**Pocket camera drone: product brief**

**Who and why**
- For beginners aged 14 and over, often as a gift. A palm-size toy quadcopter that films its flights, with a hand-held controller, USB charging lead, memory card and spare propellers.
- A brand sells it online at a low price. Cost matters greatly. Most returns would come from parcel damage, first-day crashes and burnt-out motors.

**Aircraft**
- At most 200 × 200 × 50 mm, ready to fly, and 80 g with its 5 g camera.
- 0.11 h of flight per charge (about 6½ minutes), at 3.7 V nominal.
- On a fresh charge, full throttle lifts at least 1.5 times its weight.
- Meeting a flat wall at walking pace (1.5 m/s), the blades touch nothing.
- Survives a 1.5 m fall onto a hard floor.
- Stands level on a hard floor with the camera clear.
- A blocked propeller must not burn out its motor.
- The owner changes the battery and propellers without tools.

**Camera and charging**
- Records to a microSD card (15 × 11 × 1 mm), reachable from outside.
- Charges from a USB-A port (plug 12 × 4.5 mm, 5 V, 500 mA at most) within 2 hours.

**Controller**
- Two thumb sticks, trims, camera keys and power; within 190 × 130 × 60 mm.
- 2.4 GHz band, 30 m range outdoors.
- 30 hours on household cells. They need a tool to reach, and one put in backwards does no harm.

**Making it**
- 100,000 sets a year.
- The maker is a toy moulder with a small stamping and electronics line.
- Moulds open straight, without slides. Assembly is by hand, with screwdrivers, soldering irons and bench presses.

---

**How large a propeller one cell can turn**

The brief fixes a 3.7 V supply, so I have one lithium cell and four small motors. The aircraft's pieces come to 70 g, and the boards' parts and the leads to about 2 g, so I size the lift for 72 g, which is 0.18 N per rotor.

Within 200 mm I could fit 80 mm propellers on a 140 mm motor diagonal, guards included. They would need a fifth less ideal power than 64 mm ones. But at equal thrust and blade form, torque grows with diameter. I estimate 1.34 mN m at hover for 64 mm, so 80 mm needs 1.34 × 80/64 = 1.7 mN m. An 8.5 × 20 mm coreless motor is rated at 1.4. The larger propeller therefore wants a gear stage, with a pinion, a wheel and a second shaft on each arm, all open to hair and carpet. Brushless motors would cope, but they and their drivers don't suit the price. I take 64 mm propellers directly on the shafts and accept the shorter flight.

The motor diagonal is 130 mm, so neighbouring shafts stand 92 mm apart and the blade circles clear each other by 28 mm. Diagonal rotors turn alike and neighbours turn oppositely, which needs two hands of propeller.

I estimate 11,600 rpm at hover and 14,700 at full throttle on a fresh charge. Thrust goes with speed squared, so that lifts (14.7/11.6)² = 1.6 times the weight. At 3.7 V it is (13.6/11.6)² = 1.4. Torque at the top is 1.34 × 1.6 = 2.1 mN m, just under the motor's peak of 2.2. Four motors at 2.65 A and 0.2 A of electronics take 10.8 A. The 380 mAh, 30C cell can give 11.4 A.

**Hot motors in plastic pods**

Full thrust on a 65 mm arm bends it by only about 19 N mm, so crashes size the frame, not flight. Open stick arms with clipped-on motors would be lighter, but they leave the leads bare to the first crash. I use two ABS half shells with 1 mm walls. They close into hollow arms, hide the leads, and both draw straight from two-part moulds. Four screws run up through the skids and the lower frame into posts of the upper one, so the screws that hold the skids also close the frame.

Each can is pressed between four ribs in the lower pod, each 0.05 mm tight, and the upper pod's turret caps it. A ledge on the ribs takes the push when a propeller is pressed on.

At hover a motor turns 1.64² × 0.74 Ω = 2.0 W into heat. In a closed pod that heat would stay, so four slots in the turret let the wash in beside the can, and a cross in the pod's foot lets it out. At an estimated 32 K/W the can still ends a flight near 89 °C, while ABS bears only about 80 °C under lasting load, so the ribs could lose their grip.

**Walls, floors and falls**

A guard round only the outer quarter of each rotor would be lightest, but a narrow post could pass between two of them and reach a blade, and so could a hand or a face. Each guard is therefore a full ring, 1.9 mm thick over the outer quarter and 1.5 mm over the rest, which stands on two more struts. That adds 1.7 g for all four, and the struts take about 1% of the thrust. The ring's outer edge keeps a flat wall 9.5 mm from the blade tips. From above and below the blades stay open to fingers; the buyer has yet to say whether a printed warning is enough. Guards are polypropylene, which bends and recovers; each has a collar round the turret and one screw, so a broken one is a cheap spare. Propellers are polypropylene too, pressed on by hand.

Two nylon skids put the feet 66 mm apart across and 48 mm along the craft. The camera hangs under the belly, 2.5 mm off the floor.

**A battery without a door**

A separate door over the cell is one more thing to lose. The cell slides into a belly bay from the tail, against a foam pad, and a sprung tongue with a 1.5 mm hook holds it. A notch beside the tongue lets a thumb draw it out. A moulded roof separates cell and flight board and leaves 0.5 mm for swelling. The roof's tail also holds the battery socket, and ribs in the canopy back it up, so plugging in doesn't load the solder.

The flight board sits on that roof under four screws. Motor and lamp leads run along the arms and are soldered from above, where the iron can reach. Each motor has its own 5.7 A transistor; a blocked motor draws about 4.4 A. The controller reads each motor's own voltage between pulses and stops all four if one stands still for 0.2 s. Should one of these transistors fail closed, its propeller would turn for as long as the cell is plugged in, so all four motors return through a main transistor of 20 A. The slide switch carries only 0.2 A, for the electronics, and holds up the main transistor's gate; with it open all gates are pulled low, and no motor has a return. At 3 mΩ the main transistor drops 10.8 × 0.003 = 0.03 V, about 1% of the lift. A switch for 10.8 A would be far bigger.

The camera is a white two-part case round its own board, with the card slot at the back. Its three-core lead has enough slack to plug in while the case hangs 25 mm below the belly.

**The controller**

It draws about 40 mA. AAA cells of some 1,000 mAh would last 25 hours, too few; AA cells of 2,000 mAh give 50. Two make only 3.0 V when new, which leaves a 3.0 V regulator nothing to work with, so I use three. They lie across the back under a door with two tabs and one captive screw. At each plus end a shoulder and a ledge let only the pip through, so a reversed cell stops short of its contact. If it touched, it could leak, and moulding tolerances can use up a gap of 0.1 mm. So the free leaf stands 0.35 mm behind these stops: play in its slot takes 0.1 mm, a degree of bend 0.12 and moulding 0.05, which leaves 0.08. The leaves press less for it, but the shortest AA cell, 49.2 mm, still pushes each one back by 0.2 mm.

The shells are ABS with 1.8 mm walls. One board carries both stick units, every switch and the radio, so no wires run between the halves. The sticks stand 94 mm apart. Button caps push onto their switches, and flanges behind the shell keep them in. The contacts are stamped from 0.3 mm spring steel; two have lugs that are soldered straight into the board.

The charger is a linear 300 mA circuit in the USB plug's case, made of two identical halves.

**Order of work**

Light covers, lamps, foam and bay roof go into the lower frame, then the motors, the flight board and its soldering. The canopy is screwed to the upper frame from below, and both drop on together. Skids, guards and camera follow. Propellers go on once each motor's direction has been checked, and the cell slides in last. For service, the top comes off after the propellers and the four guard and four skid screws.

**Against the brief**

- Size: met. 175 × 175 × 43 mm over guards and hubs.
- Mass: met by estimate, 72 g; the camera's 5 g is to be weighed.
- Flight time: missed. At hover the motors are pulsed on about two thirds of the time, so the cell gives 4 × 1.64 × 0.68 + 0.2 = 4.7 A, and 0.38 Ah lasts 4.9 minutes. Without camera and guards, at 3.6 A, it is 6.3. A cell of about 570 mAh would reach the target, but its extra 5 g takes hover torque to about 1.43 mN m, over the rated 1.4. I keep the smaller cell.
- 3.7 V supply: met.
- Lift: not shown. The estimate of 1.6 on a fresh charge is only 7% over the 1.5 asked, so thrust and motor torque must be measured; a shortfall needs stronger motors.
- Wall: met for the static gap; the bump at 1.5 m/s is to be tested. So is a bump of a narrow post against the thinner side of a ring.
- 1.5 m fall: to be tested.
- Floor: met on a hard floor. On carpet, 2.5 mm under the camera is too little.
- Blocked propeller: to be tested, since it depends on firmware.
- Battery without tools: met. Propellers press on and pull off by hand, but the force to pull one off is to be tested.
- Card and USB sizes: met. The card's slot is 12.6 × 3.2 mm and the plug 12 × 4.5; the seated card stands 2 mm out. Recording is to be tested.
- Charging: to be tested. 380/300 is 1.3 hours before the final taper.
- Controller size: met. 168 × 114 × 55 mm with the sticks at their highest, part-way tilted, and the door's screw head.
- Controls: two sticks, six trim buttons, two shoulder keys and power are there; the firmware must still give the camera its keys.
- Range: to be tested. The radio, which isn't in the model yet, must be a 2.4 GHz one.
- Controller cells: 50 hours by estimate; tool access met. No harm from a reversed cell: to be tested with several makes, since tolerances leave 0.08 mm of the gap and a minus end that bulges could use that up.
- Straight-opening moulds: met as drawn, with every hollow open toward one mould half.
- Volume: not shown. A set takes four guards and six propellers, so cavities, cycle times and assembly hours must be worked out for 100,000 sets.
- Cost: not costed.

The weak spots I would sample first are the motor's temperature in its pod and the battery plug, which is good for 9 A steadily and sees 10.8 A in bursts. With the switch off the cell still feeds its protection board and what the transistors leak, so owners must unplug it for storage.

Two jobs are left. The model below contains neither yet, and both hold up the release:

- Flight time: will the buyer accept 5 minutes? The 570 mAh cell takes the motors over their rated torque and heats each can by another 2.0 × 32 × ((1.43/1.34)² − 1) = 9 K, so it needs stronger motors, more heat-resistant upper and lower frames, a larger bay and, as 570/300 is already 1.9 hours before the final taper, a faster charger.
- Motor heat: both frames need a plastic that stays firm against a can at 89 °C, with a margin for hot days: the lower one's ribs grip it and the upper one's turret caps it.

design.py (build123d, millimetres) builds the pieces and their assembly, and ends with product, the parts list, where each made piece names the folder of its shop programs. Its other words: bodies: what moves as one, the first standing still; joins: how the copies of a body hold; joints: a tree, each at 0 in the pose drawn; holds_by: the pair that keeps a setting, or hand, or load; flexible: thin and springy; stops: copies that meet at the end of a range; cables: drawn only; order: each copy with the way it comes from, and how far; show: about six seconds of the product at work; beside: lies by the product; yearly: how many are made in a year; spec: the ratings, loads, sizes and flows of such a product; drives: what moves each axis; tools: tool points with their payload; balances: it walks, flies, swims or balances. Part 1 of 3:

FILE: design.py
"""Toy camera quadcopter with its transmitter, charging lead, card, card reader and spare propellers."""

import functools
import math
from bisect import bisect
from itertools import accumulate

from build123d import *


# ---- Aircraft. Nose toward -y; heights count from the seam between the two frames.
SEAM = 26
WALL = 1.0
DRAFT = 1.0
REACH = 65  # from the centre to a motor shaft
ARMS = {"rear left": 45, "rear right": 135, "front right": 225, "front left": 315}
CLOCKWISE = ("front left", "rear right")
BLADE_AT = {"rear left": 54, "rear right": 135, "front right": -10, "front left": -39}

# Rows: along, across from and to, bottom, top, fullness above and below, widest line
HULL = [(y, -half, half, low, high, (2.3, 3.2), 0) for y, half, low, high in (
    (-39, 13.5, -5, 10), (-14, 17, -8, 11.8), (-3, 18, -8.5, 12.2), (9, 17.4, -8.5, 11.6), (19, 15, -8.2, 10), (38, 12, -7, 8))]
HULL_ENDS = dict(start=(13, "dome"), end=(11, "dome"))
SPINE = [(y, -half, half, 4, high, 2.2, 4) for y, half, high in (
    (-26, 2, 9), (-13, 3.4, 12.5), (0, 4, 13.1), (11, 3.8, 12.4), (18, 3, 12), (24, 2, 7.5))]
ARM = [(r, -half, half, low, high, (1.9, 3.5), 0) for r, half, low, high in (
    (10, 9.4, -6.4, 8), (21, 8.7, -6.2, 8.4), (37, 7.3, -5.7, 5.9), (51, 6.3, -5.5, 3.7), (62, 6, -5.4, 2.9))]
ARM_PANEL, ARM_PANEL_H = [(30, 0), (37, 4.6), (52, 1.4), (52, -1.4), (37, -4.6)], 0.3  # raised arrowhead on each arm
CANOPY_GAP, CANOPY_WALL = 0.2, 1.2
BLISTERS = [((x, 2, 10.9), 2.8, 1.2) for x in (-7.2, 7.2)] + [((0, 18, 10.8), 2.9, 2)]  # centre, half length, radius: one on each side of the spine, and one at its end

POD_R, POD_FOOT_R, POD_FOOT, POD_KNEE, POD_TOP = 8.6, 5, -15.5, -4, 3.6
TURRET_R, TURRET_TOP = 5.3, 7.5
MOTOR_D, MOTOR_L, SHAFT_D, SHAFT_L = 8.5, 20, 1, 7  # 8520 coreless motor
MOTOR_FACE = TURRET_TOP - WALL - 0.1
MOTOR_CAP_D, MOTOR_CAP_L = 7.6, 1.6
CRADLE_TOP, CRADLE_CRUSH = -6, 0.05  # each of the cradle's four ribs stands this far into the can
INLET_R, INLET_W = 2.6, 3.4  # four slots in each turret bare the can to the propeller's wash, and lead it into the pod
OUTLET_L, OUTLET_W = 8, 2.6  # a cross in each pod's foot lets the air out

BODY_SCREW, BODY_PILOT, BODY_CLEAR, BODY_BOSS = 1.7, 1.35, 1.9, 3.7
SMALL_SCREW, SMALL_PILOT, SMALL_CLEAR, SMALL_BOSS = 1.4, 1.1, 1.6, 3.2
GUARD_SCREW_R, GUARD_POST_TOP = 55.5, 1.6
SKID_SCREW_R, SKID_SEAT, SKID_POST_TOP = 26, -7, -4
SKID_POST_ROOT = 7.4  # the upper frame's post runs into the arm's sloping roof all round

LAMP_R, LAMP_SEAT, LAMP_L, LAMP_W, LAMP_AXIS, LAMP_FLANGE = 41, -4, 12, 5.8, -5.8, 0.9
LED_D, LED_Z = 3, -2.2

CELL_W, CELL_L, CELL_H, CELL_FRONT = 20, 38, 8, -11  # 380 mAh pouch
BAY_HALF, BAY_BOTTOM, BAY_TOP, BAY_FRONT, BAY_REAR, BAY_WALL = 10.4, -9.5, -3.5, -12.3, CELL_FRONT + CELL_L, 1.2
BAY_FLOOR = BAY_BOTTOM + WALL
FOAM = (16, 2, 4.5)  # buffer on the bay's front wall, squeezed by a third: it keeps the cell against the latch
TONGUE_X, TONGUE_W, TONGUE_ROOT, TONGUE_GAP, TONGUE_TAIL, HOOK_H, HOOK_L = 5.6, 5, 12, 1.2, 5.5, 1.5, 3.1  # the cell's latch
THUMB_NOTCH = (-8.5, 16)  # its far side and its front end; the tongue is its near side
BOARD_Z, BOARD_T = 1, 0.8
ROOF_T, ROOF_FRONT, ROOF_WAIST, ROOF_TAIL_W = 1, -10.8, 20, 14.6  # the roof leaves the cell 0.5 to swell
ROOF_Z = BOARD_Z - ROOF_T
BOARD_OUTLINE = [(15.5, -14), (15.5, 14), (11, 20), (-11, 20), (-15.5, 14), (-15.5, -14), (-11, -20), (11, -20)]
BOARD_SCREWS = [(x, y) for x in (-13.2, 13.2) for y in (-9, 9)]
MOTOR_PADS, LAMP_PADS = [(13.4, 13.6), (11.2, 16.2)], [(8.6, 18.2), (6.6, 18.2)]  # plus and minus, in each corner, on the upper face only
SUPPLY_PADS = [(-13.3, 2.3), (-13.3, -2.3)]  # beside the bay
AIR_ANTENNA_PAD = (2, -12.4)
SWITCH_X, SWITCH_BODY, SWITCH_THROW, SWITCH_LUGS = 13.8, (4.2, 8.6, 4), 2, 8.2  # SK-12D07 slide switch
CAMERA_SOCKET_Y, CAMERA_SOCKET_BODY = -16.8, (5.6, 4.2, 3.4)
CAMERA_PINS = (1.25, 0, -1.25)  # x of the socket's pins 1 to 3: supply, ground, trigger
SOCKET_Y, SOCKET_Z, SOCKET_TILT, SOCKET_BODY, PLUG_DEPTH, PLUG_GRIP = 24.5, 5.2, 35, (6, 6, 4), 3.5, 6  # BT2.0 two-pin cell socket
SOCKET_PLAY, SOCKET_LIP, NEST_TOP = 0.07, 0.55, 3.4
TRAY_HALF, TRAY_Z = 11, 5
CANOPY_SCREWS = [(0, -8), (0, 8)]

PROP_R, PROP_TOP, HUB_D, HUB_L, BLADES = 32, 17, 3.6, 8.6, 3
PROP_BORE = 0.91  # square, for a 1 mm shaft
BLADE_LEAD = 1.4  # the straight leading edge lies this far ahead of the shaft
BLADE = [(0.8, 2.6, 0.9), (3, 3.6, 1.5), (11, 9, 3.6), (PROP_R - 1.2, 6.2, 1.8), (PROP_R - 0.2, 4, 1.15)]  # radius, width, fall to the trailing edge
BLADE_T, BLADE_EDGE, BLADE_CAMBER = 0.85, 0.6, 0.04

GUARD_R, GUARD_Z, GUARD_SPAN, GUARD_D, RING_D = 40.5, 13, 45, 1.9, 1.5  # a full ring, thinner beyond the span
STRUT_D, STRUT_Z, STRUT_FLAT, STRUT_KNEE, STRUT_ANGLE, FORK_ANGLE, SIDE_ANGLE = 1.6, 4.6, 23, (36, 7.3), 36, 11, 108
COLLAR_R, COLLAR_H, TAB_H = 7, 2, 1.2

SKID_PAD_D, SKID_PAD_T, SKID_SPLAY, SKID_BOW, RAIL_D, FOOT_D, FOOT_H = 6, 2.4, 22, 2.5, 2.7, 4.8, 3.2
LEG = [(1.6, -8.2), (5.5, -9.5), (9.8, -13.4), (13.2, -19), (15.5, FOOT_H / 2 - SEAM)]  # out from its screw, height
LEG_W, ANKLE_W, LEG_T = 5, 3, 2.6

CAMERA_W, CAMERA_H, CAMERA_FRONT, CAMERA_R, BEZEL_D, BEZEL_L, LENS_D = 21, 14, -22.3, 4.6, 9.6, 1.3, 5.6
CAMERA_REAR = 10
CAMERA_Z = BAY_BOTTOM - CAMERA_H / 2
CAMERA_SCREWS = [(-6.6, -17.5), (6.6, -17.5)]
CAMERA_EARS, EAR_T = [p for p in BOARD_SCREWS if p[1] < 0], 1.6
SENSOR_W, SENSOR_FRONT, SENSOR_REAR = 8, -19.5, -15.5
CAMERA_BOARD_W, CAMERA_BOARD_Y, CAMERA_BOARD_Z = 18, (-14.2, 8.7), -BOARD_T
CAMERA_PADS = [(-7.7, y) for y in (-2.4, -0.6, 1.2)]
CARD = (15, 11, 1)  # microSD
CARD_SLOT_ABOVE, CARD_SLOT_BELOW = 2.2, 1
CARD_SOCKET_Y, LENS_SOCKET_Y = 2.3, -8.7  # the seated card stands 2 out of the case

# ---- Transmitter. x to the right, y toward the shoulders, z out of its face; the shells part at z = 0.
PAD_WALL = 1.8
PAD_OUTLINE = [(0, 34), (15, 34.5), (25, 37.5), (34, 41), (44, 41.5), (54, 39), (63, 33.5), (69, 22), (76, 0), (81.5, -22), (84, -43),
               (82.5, -58), (77, -67.5), (69.5, -70), (59, -66), (47.5, -58), (36.5, -49), (25, -43), (12, -41), (0, -41)]
PAD_FACE = [(0, 27), (14, 27.5), (24, 31.5), (34, 36.5), (44, 37.5), (53, 35.5), (60, 30.5), (64, 20), (68.5, 0), (72, -20), (73, -39),
            (72.5, -50), (70.5, -56), (66.5, -56), (59.5, -47.5), (51, -39), (41, -29.5), (29, -22.5), (16, -20.5), (0, -23)]
PAD_PANEL = [(0, -2.7), (7.8, -0.3), (12.8, 6.5), (17.3, 20.5), (24, 31), (31, 42)]
PAD_LOBE, PAD_CREASE = (0, -24), [(17, -19.3), (31, -23.6), (48, -36.5), (60, -48.5), (67, -58), (71, -69)]  # the step along the lower edge of the face
FACE_Z, PANEL_DEPTH, CREASE_DEPTH = 13, 0.5, 0.7
BACK_Z, BACK_RISE, BACK_INSET = -21, 0.06, 9  # the back falls toward the grips
ROLL = [(0, 0), (0.05, 0.28), (0.17, 0.54), (0.38, 0.76), (0.66, 0.91), (1, 1)]  # share of the way in, share of the height
PAD_BOARD_TOP, PAD_BOARD_T = -7.3, 1.6
STICKS, DISH_D, DISH_DEPTH, WINDOW, WINDOW_R = [(-47, 12), (47, 12)], 31, 3.4, 22.5, 7
PIVOT_Z, DOME_R, DOME_WALL, NECK_D, NECK_TOP, THUMB_D, THUMB_H, THUMB_RIBS, STICK_TILT = -0.7, 14.5, 1.3, 7, 21.5, 15.5, 4.6, 16, 25
STICK_BODY, STEM_D, STEM_FLAT, STEM_TOP, STEM_GRIP = (16, 11), 4, 3, 11.7, 4.7  # two-axis potentiometer unit
TRIMS, TRIM_D, BUTTON_TOP = [(-46.5, -12), (-33.3, -12), (33.3, -12), (46.5, -12), (24.3, 3.5), (24.3, 17)], 9.4, 14.6
POWER_AT, POWER_D = (0, 11), 16
BUTTON_PLAY, FLANGE_PLAY, KEY_TRAVEL, POWER_TRAVEL = 0.35, 0.5, 0.3, 1.5
KEY_BODY, POWER_BODY, PLUNGER_D, PLUNGER_TOP, PLUNGER_GRIP = (6, 3.6), (8, 8), 3.4, 13, 2.6  # 6 x 6 x 13 tactile switch
STEM_OUTSIDE, FLANGE_T = PLUNGER_D + 1.7, 1
FLANGE_Z = FACE_Z - PAD_WALL - FLANGE_PLAY - PAD_BOARD_TOP - PLUNGER_TOP
SHOULDER_X, SHOULDER_Z, SHOULDER_L, SHOULDER_H, SHOULDER_R, SHOULDER_CENTRE = 45, -3.6, 27, 6.4, 32.3, (-3.5, 11.5)
SHOULDER_KEY_Y, SHOULDER_PLUNGER = 27.6, 9.4
SHOULDER_FLANGE_R, SHOULDER_EAR, SHOULDER_PLAY = SHOULDER_R - 5.4, 1.8, 0.15
PAD_BOARD_OUTLINE = [(0, -22), (31, -22), (35, -18), (58, -18), (61, -15), (61, 22), (52, 33), (30, 33), (26, 23), (0, 23)]
PAD_BOARD_SCREWS = [(x * a, b) for x in (-1, 1) for a, b in ((56.5, -6), (33, 26))]
PAD_SCREWS = [(x * a, b) for x in (-1, 1) for a, b in ((66.5, -46), (66.5, -7), (19, 28))]
PAD_SCREW, PAD_PILOT, PAD_CLEAR, PAD_BOSS, PAD_WELL, PAD_WELL_Z = 2.2, 1.75, 2.5, 4.6, 4.8, -3
ANTENNA_PAD = (-11, 17)
AA_D, AA_L, AA_PITCH, AA_Z = 14.3, 50.3, 14.7, -19.3  # three AA cells
BOX_Y, BOX_HALF, BOX_ROOF, BOX_WALL, DOOR_Z, DOOR_T = -4.5, (25.7, 22.1), -12, 1.5, -26.7, 1.5
DOOR_HALF, DOOR_SCREW_AT, DOOR_TABS, DOOR_TAB_W = 28.2, (0, 26.6), (-13, 13), 5
KEEPER_D, KEEPER_T = 4, 0.4  # the washer that keeps the screw in the door
PLUS_STOP, STOP_T, LEDGE_W, LEDGE_H, SLOT_LIP = 24.05, 1.2, 6.6, 3.6, 1.2  # stops at the plus end of each cell, which only its pip passes
POLE_MARK_X, POLE_MARK = 18.5, (5, 1, 0.3)  # plus and minus signs in the box
CONTACT_X, CONTACT_T, CONTACT_W, LEAF_W, LEAF_L, LEAF_ROOT, LEAF_GAP, LEAF_BEND_R = 27, 0.3, 10, 5.4, 7, 2.4, 0.8, 1.5
LEAF_PRELOAD = 6.0  # degrees that a free leaf stands further out, so that it presses on the shortest AA cell too
BARB_Y, BARB_L, BARB_H = 10.6, 2, 0.35
CONTACT_H = BOX_ROOF - DOOR_Z - 0.1
LEAF_RELIEF, LUG_W, LUG_HOLE, LUG_LEAD = 0.4, 1.8, 2, 0.5
LUG_L = PAD_BOARD_TOP + 1.5 - BOX_ROOF  # the lug passes the box's roof and the board, and is soldered from above
PAD_SUPPLY_PADS = [(k * (CONTACT_X - CONTACT_T / 2), BOX_Y + k * AA_PITCH) for k in (1, -1)]
SOUND_HOLES = [(-40 - 4 * k, -12) for k in range(3)]
PAD_AT, PAD_TURN, PAD_LEAN = (205, -68, 69.85), -57, 10

# ---- What lies beside them
USB = (12, 4.5)  # USB-A plug shell
CHARGER_L, CHARGER_W, CHARGER_H, CHARGER_CHAMFER, CHARGER_WALL, USB_OUT = 34, 17.6, 8.4, 3.5, 1.1, 15
CHARGER_PEGS, PEG_D, PEG_L = (-9, 5), 1.6, 2
CHARGER_PIN, CHARGER_PIN_D = (7.8, 0), 2  # through the board, against the pull of the USB plug
CHARGER_BOARD_X, CHARGER_BOARD_W, USB_IN, USB_PINS, LEAD_PADS = (-11.5, 13), 9.2, 4, (-3.5, -1, 1, 3.5), [(-9.8, 1.1), (-9.8, -1.1)]
USB_LUG_BACK, USB_LUG_W, USB_LUG_HOLE, USB_SHEET, CHARGER_HEAD = 1.7, 1.2, 1.4, 0.3, (8.5, 14.8)  # the shell's two legs, and the board's wide end that takes them
USB_LUGS = [(CHARGER_BOARD_X[1] - USB_LUG_BACK, k * (USB[0] - USB_SHEET) / 2) for k in (-1, 1)]
LEAD_D, GROMMET_D, GROMMET_L = 2, 3.4, 4
READER_L, READER_W, READER_H, READER_CAP_L = 35, 17.4, 8, 16
CHARGER_AT, READER_AT, CARD_AT, LEAD_PLUG_AT = (65.5, -125.8, -63), (120.3, -91.2, -66), (99, -108.5, -66), (27, -161, -111)  # x, y, heading
SPARE_TWIST = 10
LEAD_BUNDLE = (36.5, -124, -85)
SPARE_CCW_AT, SPARE_CW_AT, SPARE_TILT, SPARE_Z = (144, -174, -37), (94, -208, -15), 20.5, 8.67


def section(x, y0, y1, z0, z1, n, mid, slope, side):
    """The outline across X at x: y0 to y1 wide at height mid, z0 to z1 high. n: 2 an ellipse, 3 full, 6 nearly square; (above, below) if they differ. Both halves lean in from mid by slope, the draft."""
    y, half, edges = (y0 + y1) / 2, (y1 - y0) / 2, []
    for high, power in zip((z1 - mid, z0 - mid), n if isinstance(n, tuple) else (n, n)):
        if abs(high) < 1e-6:
            edges.append(Edge.make_line((x, y1, mid), (x, y0, mid)))
            continue
        lean = min(slope * abs(high), 0.6 * half)
        turns = [k * math.pi / 400 for k in range(401)]
        rise = [abs(math.sin(t)) ** (2 / power) if 0 < k < 400 else 0 for k, t in enumerate(turns)]
        fine = [Vector(x, y + (half - lean * r) * math.copysign(abs(math.cos(t)) ** (2 / power), math.cos(t)), mid + high * r) for t, r in zip(turns, rise)]
        run = [0, *accumulate((b - a).length for a, b in zip(fine, fine[1:]))]
        spots = [(bisect(run, s := run[-1] * k / 12) - 1, s) for k in range(1, 12)]
        points = [fine[0], *(fine[i] + (fine[i + 1] - fine[i]) * ((s - run[i]) / (run[i + 1] - run[i])) for i, s in spots), fine[-1]]
        ways = [Vector(0, -lean, way * high).normalized() * (run[-1] / 12) for way in (1, -1)]
        edges.append(Edge.make_spline(points, ways, parameters=list(range(13)), scale=False))
    return Wire([edges[side < 0], Edge.make_line((x, y0, mid), (x, y1, mid))] if side else edges)


def rounded(s, depth, how):
    """Rows that close the end s over depth: a "dome", a barrel about "y" or "z" (which narrows at its tip, for draft), or "flat" with an edge of that radius."""
    x, y0, y1, z0, z1, n, mid = s
    y, out = (y0 + y1) / 2, []
    for f in (0.12, 0.2, 0.3, 0.4, 0.5, 0.6, 0.7, 0.8, 0.87, 0.93, 0.97, 0.99, 1):
        fy, fz = {"dome": (f, f), "y": (1, f), "z": (f, 1 - (1 - f) ** 4 * 1.3), "flat": (1, 1)}[how]
        edge = abs(depth) * (1 - f) * (how == "flat")
        out.append((x + depth * (1 - math.sqrt(1 - f * f)), y + (y0 - y) * fy + edge, y + (y1 - y) * fy - edge, mid + (z0 - mid) * fz + edge, mid + (z1 - mid) * fz - edge, n, mid))
    return out


def even(rows):
    """Rows at even steps, on curves that pass through the given ones and never overshoot them: a loft through uneven sections bulges."""
    flat = [(*r[:5], *(r[5] if isinstance(r[5], tuple) else (r[5], r[5])), r[6]) for r in rows]
    steps = [math.hypot(b[0] - a[0], max(abs(v - u) for u, v in zip(a[1:5], b[1:5]))) for a, b in zip(flat, flat[1:])]
    rates = [[(v - u) / h for u, v in zip(a, b)] for a, b, h in zip(flat, flat[1:], steps)]
    slopes = [rates[0], *([2 * p * q / (p + q) if p * q > 0 else 0 for p, q in zip(a, b)] for a, b in zip(rates, rates[1:])), rates[-1]]
    out, count = [], min(max(round(sum(steps) / 15), 20), 40)
    for i in range(count):
        s, k = i * sum(steps) / (count - 1), 0
        while k < len(steps) - 1 and s > steps[k]:
            s, k = s - steps[k], k + 1
        t, h = s / steps[k], steps[k]
        r = [(1 + 2 * t) * (1 - t) ** 2 * a + t * (1 - t) ** 2 * h * p + t * t * (3 - 2 * t) * b + t * t * (t - 1) * h * q for a, b, p, q in zip(flat[k], flat[k + 1], slopes[k], slopes[k + 1])]
        out.append((*r[:5], (r[5], r[6]), r[7]))
    return out


def laid(rows, wall, start, end, past):
    rows = [(*r[:5], r[5] if len(r) > 5 else 2.5, r[6] if len(r) > 6 else (r[3] + r[4]) / 2) for r in rows]
    if wall:
        slope = lambda k, i: (rows[min(k + 1, len(rows) - 1)][i] - rows[max(k - 1, 0)][i]) / (rows[min(k + 1, len(rows) - 1)][0] - rows[max(k - 1, 0)][0])
        rows = [(r[0], *(r[i] + wall * math.hypot(1, slope(k, i)) * (1 if i % 2 else -1) for i in range(1, 5)), *r[5:]) for k, r in enumerate(rows)]
    for way, how in ((1, start), (-1, end)):
        first, rest = (rows[0], rows[1:]) if way > 0 else (rows[-1], rows[-2::-1])
        first = (first[0] + way * (wall if how else -past * bool(wall)), *first[1:])
        rows = ((rounded(first, way * max(how[0] - wall, 1), how[1]) if how else [first]) + rest)[::way]
    return even(rows)


def body(rows, wall=0.0, start=None, end=None, side=0, past=1.0, draft=1.5, at=Plane.XY):
    """A smooth solid along X through rows (x, y0, y1, z0, z1, n, mid); n and mid may be left off; mid = z0 (a flat bottom) is for solid bodies with square or dome ends only.
    start, end: (depth, "dome", "y", "z" or "flat") closes that end inside the first or last x, round or with an edge radius, and the next row lies further in than depth; None cuts it square and leaves it open.
    With wall: the room inside, which runs past an open end. side: 1 or -1 gives only what lies above or below mid; a room then reaches 1 past it, so that a half shell is the one less the other. at: where X, Y and Z lie."""
    rows = [(*r[:6], r[6] - side * bool(wall)) for r in laid(rows, wall, start, end, past)]
    near = [(rows[max(k - 1, 0)], rows[min(k + 1, len(rows) - 1)]) for k in range(len(rows))]
    steep = [min(math.hypot(1, max(abs(b[1] - a[1]), abs(b[2] - a[2])) / (b[0] - a[0])), 4) for a, b in near]
    return Solid.make_loft([at * section(*r, math.tan(math.radians(draft)) * s, side) for r, s in zip(rows, steep)])


ON_FLOOR = (Align.CENTER, Align.CENTER, Align.MIN)
HANGING = (Align.CENTER, Align.CENTER, Align.MAX)
ALONG_Y = Plane(origin=(0, 0, 0), x_dir=(0, 1, 0), z_dir=(0, 0, 1))


def polar(r, angle, z=0.0):
    return Vector(r * math.cos(math.radians(angle)), r * math.sin(math.radians(angle)), z)


def each_arm(r=0.0):
    return PolarLocations(r, len(ARMS), min(ARMS.values()))


def post(d, tip, root, at=(0, 0), draft=0.6):
    """A round boss or core pin, d across at its tip, that widens toward its root."""
    length = abs(root - tip)
    return Solid.make_cone(d / 2, d / 2 + length * math.tan(math.radians(draft)), length, Plane((*at, tip), z_dir=(0, 0, root - tip)))


def rib(w, l, tip, root, at=(0, 0), draft=0.6):
    """An oblong rib, pad or pocket, w by l at its tip, that widens toward its root."""
    grow = 2 * abs(root - tip) * math.tan(math.radians(draft))
    return Solid.make_loft([Wire.make_rect(w + g, l + g, Plane((*at, z))) for z, g in ((tip, 0), (root, grow))], True)


def turned(points, radii=()):
    """A body of revolution about z through (r, z); radii rounds the corners at those places in the list."""
    with BuildPart(mode=Mode.PRIVATE) as part:
        with BuildSketch(Plane.XZ) as profile:
            Polygon(*points, align=None)
            for k, radius in radii:
                fillet(profile.vertices().sort_by_distance((*points[k], 0))[0], radius)
        revolve(profile.sketch, Axis.Z)
    return part.part.solid()


def rod(edges, d):
    path = Wire(edges)
    return Solid.sweep(Face(Wire.make_circle(d / 2, Plane(path @ 0, z_dir=path % 0))), path)


def mirrored(half):
    """A whole outline from its right half, which starts and ends on the centre line."""
    return [*half, *[(-x, y) for x, y in half[-2:0:-1]]]


# ---- Aircraft: bodies that its shells are cut from


@functools.cache
def hull(side, wall=0.0):
    return body(HULL, wall, side=side, at=ALONG_Y, **HULL_ENDS)


@functools.cache
def arm(side, wall=0.0, grow=0.0):
    """Half an arm along x; the upper half is shut at its root."""
    rows = [(r, y0 - grow, y1 + grow, low, high + grow, n, mid - 5 * grow) for r, y0, y1, low, high, n, mid in ARM]
    if wall and side > 0:
        rows[0] = (rows[0][0] + wall, *rows[0][1:])
    return body(rows, wall, side=side, past=0)


@functools.cache
def pod(side, wall=0.0):
    """Half a motor pod: the tapering foot, or the shoulder with the motor's turret."""
    rim, past = POD_R - wall, -side * bool(wall)
    if side < 0:
        return turned([(0, past), (rim, past), (rim - 0.15, POD_KNEE), (POD_FOOT_R - 0.74 * wall, POD_FOOT + wall), (0, POD_FOOT + wall)], [(2, 6), (3, 1.8 - wall)])
    neck = TURRET_R - wall
    return turned([(0, past), (rim, past), (rim - 0.15, POD_TOP - wall), (neck + 0.03, POD_TOP - wall), (neck - 0.01, TURRET_TOP - wall), (0, TURRET_TOP - wall)],
                  [(2, 1.7 - wall)] + [(4, 0.9)] * (not wall))


def bay(wall=0.0):
    """The cell's bay under the belly; its room runs out at the tail."""
    side = BAY_WALL * (1 - wall / WALL)
    front, rear = BAY_FRONT - side, BAY_REAR + 30 * bool(wall)
    return rib(2 * (BAY_HALF + side), rear - front, BAY_BOTTOM + wall, 1.5 * bool(wall), (0, (front + rear) / 2))


def lower_body(wall=0.0):
    with BuildPart(mode=Mode.PRIVATE) as part:
        add(hull(-1, wall))
        with each_arm():
            add(arm(-1, wall))
        with each_arm(REACH):
            add(pod(-1, wall))
    return part.part


def board_room(grow, top):
    """The room that the flight board and its parts take out of the upper frame."""
    with BuildPart(mode=Mode.PRIVATE) as part:
        with BuildSketch(Plane.XY.offset(top)) as outline:
            Polygon(*BOARD_OUTLINE, align=None)
            offset(amount=grow, kind=Kind.INTERSECTION)
        extrude(outline.sketch, amount=-top - 2, taper=-DRAFT)
    return part.part


# ---- Aircraft: pieces


def motor_cradle():
    """Four ribs that the motor is pressed between, down to their ledge, which also takes the force of pressing a propeller on."""
    seat, grip = MOTOR_FACE - MOTOR_L, MOTOR_D / 2 - CRADLE_CRUSH
    with BuildPart(mode=Mode.PRIVATE) as cradle:
        with PolarLocations(0, 4, 45):
            add(rib(6.2, 0.9, CRADLE_TOP, POD_FOOT + 0.4, (5.9, 0), 0.5))
        add(pod(-1, WALL / 2), mode=Mode.INTERSECT)
        add(turned([(0, seat), (grip - 0.04, seat), (grip + 0.025, CRADLE_TOP - 0.6), (grip + 0.7, CRADLE_TOP + 0.1), (0, CRADLE_TOP + 0.1)]), mode=Mode.SUBTRACT)
    return [Pos(REACH, 0) * solid for solid in cradle.solids()]


def knob_notch():
    """Keeps the canopy's rim off the switch's knob."""
    return rib(6, SWITCH_THROW + 3, 0.7, -1, (SWITCH_X + 4.5, 0))


def lower_notches():
    """The open tail, and the notch for the switch's knob."""
    return [rib(28.6, 30, BAY_BOTTOM - 1, 2, (0, BAY_REAR + 15)), rib(6, SWITCH_THROW + 3, BOARD_Z - SWITCH_BODY[2] / 2 - 1.5, 2, (SWITCH_X + 4.5, 0))]


def make_lower_frame():
    with BuildPart() as frame:
        # The tub with its bay, and the bosses that the camera is screwed to
        add(lower_body())
        add([bay(), *(post(SMALL_BOSS + 0.4, BAY_BOTTOM, -4, at, DRAFT) for at in CAMERA_EARS), *(rib(2.2, SMALL_BOSS, BAY_BOTTOM, -4, (x * 0.9, y), DRAFT) for x, y in CAMERA_EARS)])
        add(lower_body(WALL), mode=Mode.SUBTRACT)
        # The bay's wall goes on inside, and ties the posts of the flight board
        front = BAY_FRONT - BAY_WALL + 0.15
        add([rib(2 * (BAY_HALF + BAY_WALL - 0.15), BAY_REAR - front, BAY_TOP, BAY_FLOOR + 0.5, (0, (front + BAY_REAR) / 2)),
             *(post(SMALL_BOSS, ROOF_Z, -6.6, at, DRAFT) for at in BOARD_SCREWS), *(rib(2.2, SMALL_BOSS - 0.2, BAY_TOP, -6.6, (x * 0.9, y), DRAFT) for x, y in BOARD_SCREWS)])
        add([bay(WALL),
             *lower_notches(),
             *(post(SMALL_PILOT, ROOF_Z - 4, BOARD_Z, at) for at in BOARD_SCREWS),
             *(post(SMALL_PILOT, BAY_BOTTOM + 4.6, BAY_BOTTOM - 1, at) for at in CAMERA_EARS),
             *(rib(TONGUE_GAP, 20, BAY_BOTTOM - 1, BAY_FLOOR + 1, (TONGUE_X + x * (TONGUE_W + TONGUE_GAP) / 2, TONGUE_ROOT + 10)) for x in (-1, 1)),  # slots that free a sprung tongue
             rib(11, 6.4, BAY_FLOOR + 3, BAY_BOTTOM - 1, (0, CAMERA_SOCKET_Y - 0.1))], mode=Mode.SUBTRACT)  # way for the camera's plug
        # The tongue's hook stands square behind the cell, and is ramped toward the tail, where a finger presses it down
        end = BAY_REAR + 0.05
        with BuildSketch(Plane.YZ.offset(TONGUE_X)) as latch:
            Polygon((BAY_REAR - 1, BAY_BOTTOM), (BAY_REAR + TONGUE_TAIL, BAY_BOTTOM), (BAY_REAR + TONGUE_TAIL, BAY_FLOOR), (end + HOOK_L, BAY_FLOOR),
                    (end + 0.5, BAY_FLOOR + HOOK_H), (end, BAY_FLOOR + HOOK_H), (end, BAY_FLOOR), (BAY_REAR - 1, BAY_FLOOR), align=None)
        extrude(latch.sketch, amount=TONGUE_W / 2 - 0.1, both=True)
        # Beside it the floor is notched: a thumb pushes the cell home, and draws it out
        with BuildSketch(Plane.XY.offset(BAY_BOTTOM)) as notch:
            with Locations(THUMB_NOTCH):
                RectangleRounded(TONGUE_X - TONGUE_W / 2 - 0.3 - THUMB_NOTCH[0], 20, 3, align=(Align.MIN, Align.MIN))
        extrude(notch.sketch, amount=2 * WALL, mode=Mode.SUBTRACT)
        # In each arm: posts of the guard's and the skid's screws, the light cover's seat and window, the motor's cradle
        with BuildSketch(Plane.XY.offset(LAMP_SEAT)) as seats:
            with each_arm(LAMP_R):
                SlotOverall(LAMP_L + 5, LAMP_W + 2)
        extrude(seats.sketch, amount=-1)
        with each_arm():
            add([post(BODY_BOSS, GUARD_POST_TOP, -4.9, (GUARD_SCREW_R, 0), DRAFT), post(SKID_PAD_D, SKID_SEAT, -5.5, (SKID_SCREW_R, 0), 5),
                 post(BODY_BOSS + 0.4, SKID_POST_TOP, -5.6, (SKID_SCREW_R, 0)), *motor_cradle()])
            add([post(BODY_PILOT, -3.8, GUARD_POST_TOP + 1, (GUARD_SCREW_R, 0)), post(BODY_CLEAR, SKID_SEAT - 1, 0, (SKID_SCREW_R, 0), 0.3)], mode=Mode.SUBTRACT)
        with BuildSketch(Plane.XY.offset(LAMP_SEAT)) as windows:
            with each_arm(LAMP_R):
                Ellipse(LAMP_L / 2 + 0.15, LAMP_W / 2 + 0.15)
        extrude(windows.sketch, amount=-4, mode=Mode.SUBTRACT)
        with BuildSketch(Plane.XY.offset(POD_FOOT)) as vents:
            with each_arm(REACH), PolarLocations(0, 2, 0, 180):
                SlotOverall(OUTLET_L, OUTLET_W)
        extrude(vents.sketch, amount=2 * WALL, mode=Mode.SUBTRACT)
    return frame.part


def make_bay_roof():
    """Walls the cell off from the flight board, whose screws hold it; its tail is the nest of the cell's socket."""
    w, l, h = SOCKET_BODY
    mouth = (cell_socket_place() * Pos(0, l, h / 2)).position.Y
    with BuildPart() as roof:
        with BuildSketch(Plane.XY.offset(ROOF_Z)) as plan:
            with Locations((0, ROOF_FRONT)):
                Rectangle(2 * (BAY_HALF + BAY_WALL), ROOF_WAIST - ROOF_FRONT, align=(Align.CENTER, Align.MIN))
                Rectangle(ROOF_TAIL_W, BAY_REAR - ROOF_FRONT, align=(Align.CENTER, Align.MIN))  # narrow between the roots of the rear arms
            for x, y in BOARD_SCREWS:
                SlotCenterPoint((0, y), (x, y), SMALL_BOSS + 0.5)
            with Locations(*BOARD_SCREWS):
                Circle(SMALL_CLEAR / 2, mode=Mode.SUBTRACT)
        extrude(plan.sketch, amount=ROOF_T)
        chamfer(roof.edges().group_by(Axis.Y)[-1].sort_by(Axis.Z)[0], 0.4)  # lead-in for the cell
        # Skirts that stand on the bay's walls
        add([rib(BAY_WALL - 0.1, ROOF_WAIST - ROOF_FRONT - 1, BAY_TOP, ROOF_Z, (x * (BAY_HALF + BAY_WALL / 2 - 0.05), (ROOF_FRONT + ROOF_WAIST) / 2)) for x in (-1, 1)])
        # The socket lies between two cheeks, on a ramp, with its mouth behind two lips
        front, rear = SOCKET_Y - 2, mouth + 1
        add(rib(w + 2 * WALL + 0.2, rear - front, NEST_TOP, ROOF_Z, (0, (front + rear) / 2)))
        chamfer(roof.edges().filter_by(Axis.X).sort_by(Axis.Y)[-1], 0.6)
        with Locations(cell_socket_place() * Pos(0, l + SOCKET_PLAY, -h / 2)):
            Box(w + 2 * SOCKET_PLAY, 3 * l, 3 * h, align=(Align.CENTER, Align.MAX, Align.MIN), mode=Mode.SUBTRACT)
        add(rib(w + 2 * SOCKET_PLAY - 0.1, 2, ROOF_Z - 1, NEST_TOP + 1, (0, BAY_REAR + 1)), mode=Mode.SUBTRACT)  # window under the socket's lowest edge
        add(rib(w - 2 * SOCKET_LIP, 10, ROOF_Z - 1, NEST_TOP + 1, (0, BAY_REAR + 5)), mode=Mode.SUBTRACT)
        add(rib(w - 2 * WALL, BAY_REAR - front, BOARD_Z, NEST_TOP + 1, (0, (front + BAY_REAR) / 2 + 1)), mode=Mode.SUBTRACT)
    return roof.part


def turret_inlets():
    """The four slots of a turret, on the arm along x; they run down inside the guard's collar."""
    depth = TURRET_R + 0.1 - INLET_R
    slot = rib(depth, INLET_W, TURRET_TOP + 0.3, POD_TOP - WALL - 0.5, (INLET_R + depth / 2, 0), 2)
    return [Pos(REACH, 0) * Rot(Z=45 + 90 * k) * slot for k in range(4)]


def make_upper_frame():
    pins = ((LAMP_R - LAMP_L / 2 - 0.6, 5.8), (LAMP_R + LAMP_L / 2 + 0.6, 3.8))  # they hold the light cover down
    with BuildPart(mode=Mode.PRIVATE) as panel:
        with BuildSketch(Plane.XY.offset(1)) as arrowhead:
            Polygon(*ARM_PANEL, align=None)
        extrude(arrowhead.sketch, amount=8, dir=(0, 0, 1))
        add(arm(1, grow=ARM_PANEL_H), mode=Mode.INTERSECT)
    with BuildPart(mode=Mode.PRIVATE) as limb:
        add([arm(1), Pos(REACH, 0) * pod(1)])
        add(panel.part)
        # Flat seat of the guard's tab
        with BuildSketch(Plane.XY.offset(POD_TOP)) as seat:
            Polygon((GUARD_SCREW_R - 2.6, -1.7), (REACH - 4, -3.6), (REACH - 4, 3.6), (GUARD_SCREW_R - 2.6, 1.7), align=None)
        extrude(seat.sketch, amount=-2.4)
        add([arm(1, WALL), Pos(REACH, 0) * pod(1, WALL)], mode=Mode.SUBTRACT)
        add([post(BODY_BOSS, GUARD_POST_TOP, 2.9, (GUARD_SCREW_R, 0)), post(BODY_BOSS, SKID_POST_TOP, SKID_POST_ROOT, (SKID_SCREW_R, 0), DRAFT),
             *(post(1.4, LAMP_SEAT + LAMP_FLANGE + 0.15, roof, (r, 0)) for r, roof in pins)])
        add([post(BODY_CLEAR, GUARD_POST_TOP - 1, POD_TOP + 1, (GUARD_SCREW_R, 0), 0.3), post(BODY_PILOT, 1.5, SKID_POST_TOP - 1, (SKID_SCREW_R, 0)), post(1.1, 6.5, 1, (SKID_SCREW_R, 0)),
             post(3.2, MOTOR_FACE - 1, TURRET_TOP + 1, (REACH, 0), 0.3), *turret_inlets()], mode=Mode.SUBTRACT)
    with BuildPart() as frame:
        with each_arm():
            add(limb.part)
        add(board_room(0.5, TRAY_Z), mode=Mode.SUBTRACT)
        # The tray joins the four arms above the flight board, and carries the canopy
        with BuildSketch(Plane.XY.offset(TRAY_Z)) as tray:
            RectangleRounded(2 * TRAY_HALF - 0.8, 2 * TRAY_HALF - 0.8, 2, rotation=45)
            Circle(4, mode=Mode.SUBTRACT)
            with Locations(*CANOPY_SCREWS):
                Circle(SMALL_CLEAR / 2, mode=Mode.SUBTRACT)
        extrude(tray.sketch, amount=WALL)
    return frame.part


def canopy_skin():
    with BuildPart(mode=Mode.PRIVATE) as skin:
        add(hull(1))
        add(body(SPINE, side=1, at=ALONG_Y))
        for centre, half, radius in BLISTERS:
            with BuildSketch(Plane(centre, x_dir=(0, 1, 0), z_dir=(1, 0, 0))) as blister:
                Ellipse(half, radius)
                split(bisect_by=Plane.XZ, keep=Keep.TOP)
            revolve(blister.sketch, Axis(centre, (0, 1, 0)))
    return skin.part


def cell_socket_place():
    """The socket's back; its mouth looks down and aft, out under the tail."""
    return Pos(0, SOCKET_Y, SOCKET_Z) * Rot(X=-SOCKET_TILT)


def canopy_room():
    """The canopy's hollow, less its two screw posts and the two ribs that stand behind and over the cell's socket."""
    with BuildPart(mode=Mode.PRIVATE) as room:
        add(hull(1, CANOPY_WALL))
        for at in CANOPY_SCREWS:
            add(post(SMALL_BOSS, TRAY_Z + WALL, 12, at), mode=Mode.SUBTRACT)
            add(post(SMALL_PILOT, 10.2, TRAY_Z, at))
        w, l, h = SOCKET_BODY
        with BuildPart(mode=Mode.SUBTRACT):
            add([rib(1, l + 0.6, SOCKET_Z - 0.9, 10, (x * (w - 1.1) / 2, SOCKET_Y + 1.1)) for x in (-1, 1)])
            with Locations(cell_socket_place() * Pos(0, -SOCKET_PLAY, h / 2 + SOCKET_PLAY)):
                Box(2 * w, 2 * l, 2 * h, align=(Align.CENTER, Align.MIN, Align.MAX), mode=Mode.SUBTRACT)
    return room.part


def make_canopy():
    with BuildPart() as canopy:
        add(canopy_skin())
        add(canopy_room(), mode=Mode.SUBTRACT)
        with each_arm():
            add(arm(1, grow=CANOPY_GAP), mode=Mode.SUBTRACT)
        add(knob_notch(), mode=Mode.SUBTRACT)
    return canopy.part


def blade_line(r, width, fall, rise=0.0, bulge=0.0):
    """Leading edge, middle and trailing edge of a blade's section at the radius r."""
    top = -0.6 + rise
    return [Vector(r, BLADE_LEAD, top), Vector(r, BLADE_LEAD - width / 2, top - fall / 2 + BLADE_CAMBER * width + bulge), Vector(r, BLADE_LEAD - width, top - fall)]


def make_propeller_ccw():
    with BuildPart() as propeller:
        add(turned([(0, 0), (HUB_D / 2 + 0.1, 0), (HUB_D / 2 - 0.05, -HUB_L), (0, -HUB_L)], [(1, 0.5)]))
        sections = []
        for row in BLADE:
            upper, lower = (blade_line(*row, way * BLADE_EDGE / 2, way * (BLADE_T - BLADE_EDGE) / 2) for way in (1, -1))
            sections.append(Wire([Edge.make_three_point_arc(*upper), Edge.make_line(upper[2], lower[2]), Edge.make_three_point_arc(*lower[::-1]), Edge.make_line(lower[0], upper[0])]))
        with PolarLocations(0, BLADES):
            add(Solid.make_loft(sections, ruled=True))
        # Square bore with a lead-in: the shaft crushes the four flats into the corners, and doesn't stretch the hub
        with BuildSketch(Plane.XY.offset(-HUB_L)) as bore:
            Rectangle(PROP_BORE, PROP_BORE)
        extrude(bore.sketch, amount=MOTOR_FACE + SHAFT_L - PROP_TOP + HUB_L, mode=Mode.SUBTRACT)
        with Locations((0, 0, -HUB_L)):
            Cone(SHAFT_D / 2 + 0.3, 0.3, 0.5, align=ON_FLOOR, mode=Mode.SUBTRACT)
    return propeller.part


def make_propeller_cw():
    with BuildPart() as propeller:
        add(mirror(make_propeller_ccw(), Plane.XZ, mode=Mode.PRIVATE))
    return propeller.part


def strut_line():
    """The centre line of a guard's strut in the XZ plane: level, a long bend, a short rise to the arc."""
    flat = Edge.make_line((COLLAR_R - 0.9, 0, STRUT_Z), (STRUT_FLAT, 0, STRUT_Z))
    bend = Edge.make_tangent_arc(flat @ 1, flat % 1, (STRUT_KNEE[0], 0, STRUT_KNEE[1]))
    return [flat, bend, Edge.make_tangent_arc(bend @ 1, bend % 1, (GUARD_R - GUARD_D / 2 + 0.05, 0, GUARD_Z))]


def bow(r, z, angle, middle=0):
    return Edge.make_three_point_arc(*(polar(r, a, z) for a in (-angle, middle, angle)))


def make_guard():
    line = strut_line()
    tab = GUARD_SCREW_R - REACH
    with BuildPart() as guard:
        # Collar round the turret, and the tab that a screw holds on the arm
        with BuildSketch(Plane.XY.offset(POD_TOP)) as collar:
            Circle(COLLAR_R)
        extrude(collar.sketch, amount=COLLAR_H, taper=3)
        with BuildSketch(Plane.XY.offset(POD_TOP)) as lug:
            SlotCenterPoint((tab + 2, 0), (tab, 0), 4.6)
        extrude(lug.sketch, amount=TAB_H)
        add(post(2 * TURRET_R + 0.25, POD_TOP + COLLAR_H + 1, POD_TOP - 1), mode=Mode.SUBTRACT)
        add(post(BODY_CLEAR, POD_TOP + TAB_H + 1, POD_TOP - 1, (tab, 0), 0.3), mode=Mode.SUBTRACT)
        with Locations(*[Rot(Z=way * angle) for angle in (STRUT_ANGLE, SIDE_ANGLE) for way in (-1, 1)]):
            add(rod(line, STRUT_D))
        # The middle strut forks under the arc
        add(rod(line[:2], STRUT_D - 0.1))
        add(rod([bow(*STRUT_KNEE, FORK_ANGLE)], STRUT_D + 0.05))
        with Locations(Rot(Z=-FORK_ANGLE), Rot(Z=FORK_ANGLE)):
            add(rod(line[2:], STRUT_D - 0.2))
            with Locations(line[2] @ 0):
                Sphere(STRUT_D / 2 + 0.12)
        add(rod([bow(GUARD_R, GUARD_Z, GUARD_SPAN)], GUARD_D))
        # The rest of the ring keeps posts and hands off the blades
        add(rod([bow(GUARD_R, GUARD_Z, GUARD_SPAN - 1, 180)], RING_D))
        with Locations(*[Rot(Z=way * angle) * Pos(line[2] @ 1) for angle in (STRUT_ANGLE, FORK_ANGLE, SIDE_ANGLE) for way in (-1, 1)]):
            Sphere(STRUT_D / 2 + 0.07)
        with Locations(*[polar(GUARD_R, a, GUARD_Z) for a in (-GUARD_SPAN, GUARD_SPAN)]):
            Sphere(GUARD_D / 2 + 0.15)
    return guard.part


def leg_places():
    """Where the two legs of the skid on the +x side leave their screws."""
    return [Pos(polar(SKID_SCREW_R, way * 45)) * Rot(Z=way * SKID_SPLAY) for way in (1, -1)]


def leg_line():
    return Edge.make_spline([Vector(s, 0, z) for s, z in LEG], [Vector(1, 0, -0.1), Vector(0.45, 0, -1)])


def make_skid():
    line, (reach, low) = leg_line(), LEG[-1]
    with BuildPart(mode=Mode.PRIVATE) as leg:
        # A heel fills the nook between the leg and the rail
        add(rib(3, ANKLE_W + 0.3, LEG[-2][1] + 2, low, (reach - 1.5, 0)))
        split(bisect_by=Plane(line @ 0.85, z_dir=(line % 0.85).cross(Vector(0, 1, 0))), keep=Keep.BOTTOM)
        stations = [(0, LEG_W, SKID_PAD_T - 0.3), (0.14, LEG_W, LEG_T + 0.3), *((k / 7, min(LEG_W, ANKLE_W + max(5 - k, 0) * 0.6), LEG_T + 0.3 * (k < 4)) for k in range(2, 8))]
        add(Solid.make_loft([Wire([Edge.make_ellipse(w / 2, t / 2, Plane(line @ k, x_dir=(0, 1, 0), z_dir=line % k))]) for k, w, t in stations]))
        add(post(SKID_PAD_D, SKID_SEAT - SKID_PAD_T, SKID_SEAT))
        add(post(BODY_CLEAR, SKID_SEAT - SKID_PAD_T - 1, SKID_SEAT + 1, draft=0.3), mode=Mode.SUBTRACT)
        with Locations((reach, 0, low)):
            add(turned([(0, -FOOT_H / 2), (FOOT_D / 2, -FOOT_H / 2), (FOOT_D / 2, FOOT_H / 2), (0, FOOT_H / 2)], [(1, 1.2), (2, 1.2)]))
    x, y, z = (leg_places()[0] * Pos(reach, 0, low)).position
    with BuildPart() as skid:
        with Locations(*leg_places()):
            add(leg.part)
        add(rod([Edge.make_three_point_arc((x, y, z), (x - SKID_BOW, 0, z), (x, -y, z))], RAIL_D))
    return skid.part


def lamp_boat(wall, top):
    """An oval trough with a round bottom, up to the height top."""
    with BuildPart(mode=Mode.PRIVATE) as boat:
        with BuildSketch(Plane.XY.offset(LAMP_AXIS)) as oval:
            Ellipse(LAMP_L / 2 - wall, LAMP_W / 2 - wall)
        extrude(oval.sketch, amount=top - LAMP_AXIS)
        with BuildSketch(Plane.XY.offset(LAMP_AXIS)) as half:
            Ellipse(LAMP_L / 2 - wall, LAMP_W / 2 - wall)
            split(bisect_by=Plane.XZ, keep=Keep.TOP)
        revolve(half.sketch, Axis((0, 0, LAMP_AXIS), (1, 0, 0)), 180)
    return boat.part


def make_light_cover():
    with BuildPart() as cover:
        with BuildSketch(Plane.XY.offset(LAMP_SEAT)) as flange:
            SlotOverall(LAMP_L + 3, LAMP_W + 1.4)
        extrude(flange.sketch, amount=LAMP_FLANGE)
        add(lamp_boat(0, LAMP_SEAT))
        # Hollow at both ends; between them the socket that a 3 mm LED is glued into
        with BuildPart(mode=Mode.SUBTRACT):
            add(lamp_boat(WALL, 0))
            add(rib(LED_D + 2.2, LAMP_W, 1, 2 * LAMP_AXIS), mode=Mode.SUBTRACT)
        add(post(LED_D + 2, LED_Z, LAMP_SEAT))
        add(turned([(0, LAMP_AXIS - 1.7), (LED_D / 2 + 0.05, LAMP_AXIS - 1.7), (LED_D / 2 + 0.05, LED_Z), (0, LED_Z)], [(1, 1.2)]), mode=Mode.SUBTRACT)
    return cover.part


def camera_body(wall=0.0):
    """The upper half of the camera's case, about the lens's axis; a room reaches past the parting."""
    past = 1.0 * bool(wall)
    with BuildPart(mode=Mode.PRIVATE) as half:
        with BuildSketch(Plane.XY.offset(-past)) as plan:
            with Locations((0, (CAMERA_FRONT + CAMERA_REAR) / 2)):
                Rectangle(CAMERA_W - 2 * wall, CAMERA_REAR - CAMERA_FRONT - 2 * wall)
        extrude(plan.sketch, amount=CAMERA_H / 2 - wall + past, taper=DRAFT)
        fillet(half.edges().filter_by(Axis.Y).group_by(Axis.Z)[-1], CAMERA_R - wall)
        ends = half.faces().sort_by(Axis.Y)
        fillet([e for f in (ends[0], ends[-1]) for e in f.edges() if e.center().Z > 0.1 - past], 1.6 - wall)
    return half.part


def in_camera(*solids):
    """Ribs and bosses, trimmed to the middle of the case's wall."""
    room = camera_body(WALL / 2)
    return [solid & room for solid in solids]


def camera_half():
    """What both halves share: the shell, the bezel, and the ribs that locate the lens module and the board's front edge."""
    front = Plane.XZ.offset(-CAMERA_FRONT)
    with BuildPart(mode=Mode.PRIVATE) as half:
        add(camera_body())
        with BuildSketch(front.offset(-0.6)) as bezel:
            Circle(BEZEL_D / 2)
            split(bisect_by=Plane.XZ, keep=Keep.BOTTOM)
        extrude(bezel.sketch, amount=BEZEL_L + 0.6)
        chamfer(half.edges().filter_by(GeomType.CIRCLE).sort_by(Axis.Y)[0], 0.6)
        add(camera_body(WALL), mode=Mode.SUBTRACT)
        with BuildSketch(front) as lens:
            Circle(LENS_D / 2)
        extrude(lens.sketch, amount=BEZEL_L + 0.5, both=True, mode=Mode.SUBTRACT)
        roof = CAMERA_H / 2 - WALL / 2
        add(rib(SENSOR_W - 2, 1, SENSOR_W / 2 + 0.1, roof, (0, SENSOR_FRONT + 1)))
        for x in (-1, 1):
            add(rib(2.4, 1, 0, roof, (x * (SENSOR_W / 2 + 0.2), SENSOR_REAR + 0.57)))
        add(in_camera(*(post(SMALL_BOSS, 0, CAMERA_H / 2, at, DRAFT) for at in CAMERA_SCREWS)))
    return half.part


def board_props(tip):
    """Four ribs on the side walls of a half of the camera's case, which clamp the board's edges."""
    return in_camera(*(rib(1.6, 1, tip, CAMERA_H / 2, (x * (CAMERA_BOARD_W / 2 + 0.1), y)) for x in (-1, 1) for y in (CAMERA_BOARD_Y[0] + 5.2, CAMERA_BOARD_Y[1] - 2.5)))


def card_slot(depth):
    return rib(CARD[1] + 1.6, 3, depth, -1, (0, CAMERA_REAR))


def make_camera_top():
    with BuildPart() as top:
        add(camera_half())
        add(board_props(CAMERA_BOARD_Z + BOARD_T))
        # Two ears, screwed to the belly
        for x, y in CAMERA_EARS:
            with BuildPart():
                with BuildSketch(Plane.XY.offset(CAMERA_H / 2)) as ear:
                    SlotCenterPoint((x * 0.7, y), (x, y), 4.2)
                    with Locations((x, y)):
                        Circle(SMALL_CLEAR / 2, mode=Mode.SUBTRACT)
                extrude(ear.sketch, amount=-EAR_T)
                loft([Face(Wire.make_rect(length, width, Plane((math.copysign(CAMERA_W / 2 - 2.1, x), y, z)))) for z, length, width in ((0, 4.3, 4.3), (CAMERA_H / 2 - 0.3, 4.5, 4))])
                add(camera_body(WALL / 2), mode=Mode.SUBTRACT)
        for at in CAMERA_SCREWS:
            add(post(SMALL_PILOT, 5.6, -1, at), mode=Mode.SUBTRACT)
        # Way for the lead, and the card slot in the back
        add(rib(4.4, 5, CAMERA_H / 2 + 1, CAMERA_H / 2 - WALL - 0.2, (0, CAMERA_SOCKET_Y + 3.2)), mode=Mode.SUBTRACT)
        add(card_slot(CARD_SLOT_ABOVE), mode=Mode.SUBTRACT)
    return top.part


def make_camera_bottom():
    with BuildPart() as bottom:
        add(camera_half())
        add(board_props(-CAMERA_BOARD_Z))
        for at in CAMERA_SCREWS:
            add(in_camera(post(4.9, 0, CAMERA_H / 2, at), rib(2, 3.6, 0, CAMERA_H / 2, (at[0] * 1.36, at[1]))))
            add(post(3, 2, CAMERA_H, at), mode=Mode.SUBTRACT)
            add(post(SMALL_CLEAR, -1, 3, at, 0.3), mode=Mode.SUBTRACT)
        add(card_slot(CARD_SLOT_BELOW), mode=Mode.SUBTRACT)
    return bottom.part


# ---- Transmitter: bodies that its shells are cut from


def inset(points, by):
    """A clockwise outline moved inward."""
    out = []
    for before, (x, y), after in zip(points[-1:] + points[:-1], points, points[1:] + points[:1]):
        a, b = Vector(x - before[0], y - before[1]).normalized(), Vector(after[0] - x, after[1] - y).normalized()
        along = (a + b).normalized()
        out.append((x + by * along.Y, y - by * along.X))
    return out

@functools.cache
def pad_body(side, wall=0.0):
    """The front or the back half, lofted from the parting line to the flat of the face or the back; a room reaches past the parting."""
    rim = inset(mirrored(PAD_OUTLINE), wall)
    flat = inset(mirrored(PAD_FACE), 0.4 * wall) if side > 0 else inset(mirrored(PAD_OUTLINE), BACK_INSET + 0.3 * wall)
    height = (lambda y: FACE_Z - wall) if side > 0 else (lambda y: back_z(y, wall))
    start, slices, ring = -side * 0.3 * bool(wall), [], mirrored(PAD_OUTLINE)
    steps = [0, *accumulate(math.dist(a, b) for a, b in zip(ring, ring[1:] + ring[:1]))]
    for inward, up in ROLL:
        plan = [(a[0] + (b[0] - a[0]) * inward, a[1] + (b[1] - a[1]) * inward) for a, b in zip(rim, flat)]
        slices.append(Wire([Edge.make_spline([Vector(x, y, start + (height(y) - start) * up) for x, y in plan], periodic=True, parameters=steps)]))
    return Solid.make_loft(slices)


def dish(wall=0.0):
    """The dished seat of a stick, from above; with wall, the body under it."""
    rim, floor = DISH_D / 2 + 0.5 * wall, FACE_Z - DISH_DEPTH - wall
    top = FACE_Z + 0.6 - 1.2 * bool(wall)
    return turned([(0, floor), (WINDOW / 2 - 0.8 + 0.3 * wall, floor), (rim + 0.7 - 1.4 * bool(wall), top), (0, top)])


def make_front_shell():
    with BuildPart() as shell:
        add(pad_body(1))
        add(pad_body(1, PAD_WALL), mode=Mode.SUBTRACT)
        # Sunk panel round the power button
        with BuildSketch(Plane.XY.offset(FACE_Z - PANEL_DEPTH)) as panel:
            with BuildLine():
                edge = Spline(*[(-x, y) for x, y in PAD_PANEL[:0:-1]], *PAD_PANEL)
                Line(edge @ 1, edge @ 0)
            make_face()
        extrude(panel.sketch, amount=1, dir=(0, 0, 1), mode=Mode.SUBTRACT)
        # Step from grip to grip, with a lobe in the middle
        with BuildSketch(Plane.XY.offset(FACE_Z - CREASE_DEPTH)) as crease:
            with BuildLine():
                right, left = (Spline(*[(k * x, y) for x, y in PAD_CREASE]) for k in (1, -1))
                ThreePointArc(left @ 0, PAD_LOBE, right @ 0)
                Line(left @ 1, right @ 1)
            make_face()
        extrude(crease.sketch, amount=1, dir=(0, 0, 1), mode=Mode.SUBTRACT)
        with Locations(*STICKS):
            add(dish(PAD_WALL))
            add(dish(), mode=Mode.SUBTRACT)
        with BuildSketch(Plane.XY.offset(FACE_Z + 1)) as openings:
            with Locations(*STICKS):
                RectangleRounded(WINDOW + 0.1, WINDOW + 0.1, WINDOW_R)
            with Locations(*TRIMS):
                Circle(TRIM_D / 2 + BUTTON_PLAY)
            with Locations(POWER_AT):
                Circle(POWER_D / 2 + BUTTON_PLAY)
        extrude(openings.sketch, amount=-8, mode=Mode.SUBTRACT)
        with Locations(*[(x, y, PIVOT_Z) for x, y in STICKS]):
            Sphere(DOME_R + 0.4, arc_size1=20, arc_size2=80, align=None, mode=Mode.SUBTRACT)
        add([post(PAD_BOSS, -1, FACE_Z - 1.4, at) for at in PAD_SCREWS])
        add([post(PAD_PILOT - 0.15, FACE_Z - PAD_WALL - 0.4, -2, at) for at in PAD_SCREWS], mode=Mode.SUBTRACT)
    return shell.part


def back_z(y, wall=0.0):
    return BACK_Z + BACK_RISE * y + wall


def contact_places():
    """(turn about z, y before that turn, cells spanned) for each contact; each end wall has a single and a double one."""
    return [(turn, y, cells) for turn in (0, 180) for y, cells in ((AA_PITCH, 1), (-AA_PITCH / 2, 2))]


def cell_places():
    """(y, the way along x that its plus end points) for each AA cell."""
    return [(-AA_PITCH, 1), (0, -1), (AA_PITCH, 1)]


def contact_width(cells):
    return CONTACT_W + (cells - 1) * AA_PITCH


def cell_room():
    """The hollow of the cell box about its own middle, with the T-slots that the contacts slide into."""
    with BuildPart(mode=Mode.PRIVATE) as room:
        add(rib(2 * BOX_HALF[0], 2 * BOX_HALF[1], BOX_ROOF, DOOR_Z - 1))
        for turn, y, cells in contact_places():
            with Locations(Rot(Z=turn)):
                add([rib(0.4, contact_width(cells) + 0.2, BOX_ROOF, DOOR_Z - 1, (CONTACT_X - 0.2, y), 0.5),
                     rib(1.8, contact_width(cells) - 2 * SLOT_LIP, BOX_ROOF, DOOR_Z - 1, (CONTACT_X - 1.2, y), 0.5)])
        depth = BOX_HALF[0] + 0.3 - PLUS_STOP
        for y, plus in cell_places():
            # A shoulder beside the pip and a ledge over it take a knock off the leaf, and keep a reversed cell from touching it
            beside = y - CONTACT_W / 2 + SLOT_LIP - STOP_T / 2 - 0.3
            add([rib(depth, STOP_T, AA_Z - 3, BOX_ROOF, (plus * (PLUS_STOP + depth / 2), beside), 0.5),
                 rib(STOP_T, LEDGE_W, BOX_ROOF - LEDGE_H, BOX_ROOF, (plus * (PLUS_STOP + STOP_T / 2), beside + LEDGE_W / 2), 0.5)], mode=Mode.SUBTRACT)
            with Locations((0, y, BOX_ROOF)):
                with Locations((POLE_MARK_X, 0), (-POLE_MARK_X, 0)):
                    Box(*POLE_MARK, rotation=(0, 0, 90), align=ON_FLOOR)
                with Locations((plus * POLE_MARK_X, 0)):
                    Box(*POLE_MARK, align=ON_FLOOR)
        add([rib(30, 1, BOX_ROOF - 3.5, BOX_ROOF, (0, y)) for y in (-AA_PITCH / 2, AA_PITCH / 2)], mode=Mode.SUBTRACT)
    return room.part


def door_plan(play=0.0):
    with BuildSketch(mode=Mode.PRIVATE) as plan:
        with Locations((0, -BOX_HALF[1] + 0.2 - play)):
            Rectangle(2 * (DOOR_HALF + play), 2 * BOX_HALF[1] + 1.8 + 20 * play, align=(Align.CENTER, Align.MIN))
        with Locations(DOOR_SCREW_AT):
            SlotCenterPoint((0, -1.5), (0, 0), 6.4)
    return plan.sketch


def tab_slots():
    """Slots for the door's tabs, cored from inside the shell."""
    return [rib(DOOR_TAB_W + 0.6, 2.6, DOOR_Z - 0.05, BOX_ROOF + BOX_WALL + 1, (x, -BOX_HALF[1] - 0.3)) for x in DOOR_TABS]


def cell_box():
    """The box and the hump round its door, solid, about the box's middle."""
    with BuildPart(mode=Mode.PRIVATE) as box:
        with BuildSketch(Plane.XY.offset(DOOR_Z - DOOR_T)) as plan:
            with Locations((0, -0.4)):
                RectangleRounded(2 * DOOR_HALF + 3, 2 * BOX_HALF[1] + 4.8, 3)
        extrude(plan.sketch, amount=11, taper=-3)
        add(post(KEEPER_D + 2.4, DOOR_Z, BACK_Z + 4, DOOR_SCREW_AT, 2))
        split(bisect_by=Plane((0, 0, back_z(BOX_Y, PAD_WALL / 2)), z_dir=(0, -BACK_RISE, 1)), keep=Keep.BOTTOM)
        add(rib(2 * (CONTACT_X + BOX_WALL), 2 * (BOX_HALF[1] + BOX_WALL), BOX_ROOF + BOX_WALL, BACK_Z - 2))
        add(rib(14, 1, PAD_BOARD_TOP - PAD_BOARD_T, BOX_ROOF, (0, 6)))  # props the board near the power button
    return box.part


def screw_wells():
    return [post(PAD_WELL, PAD_WELL_Z, 1.5 * BACK_Z, at) for at in PAD_SCREWS]
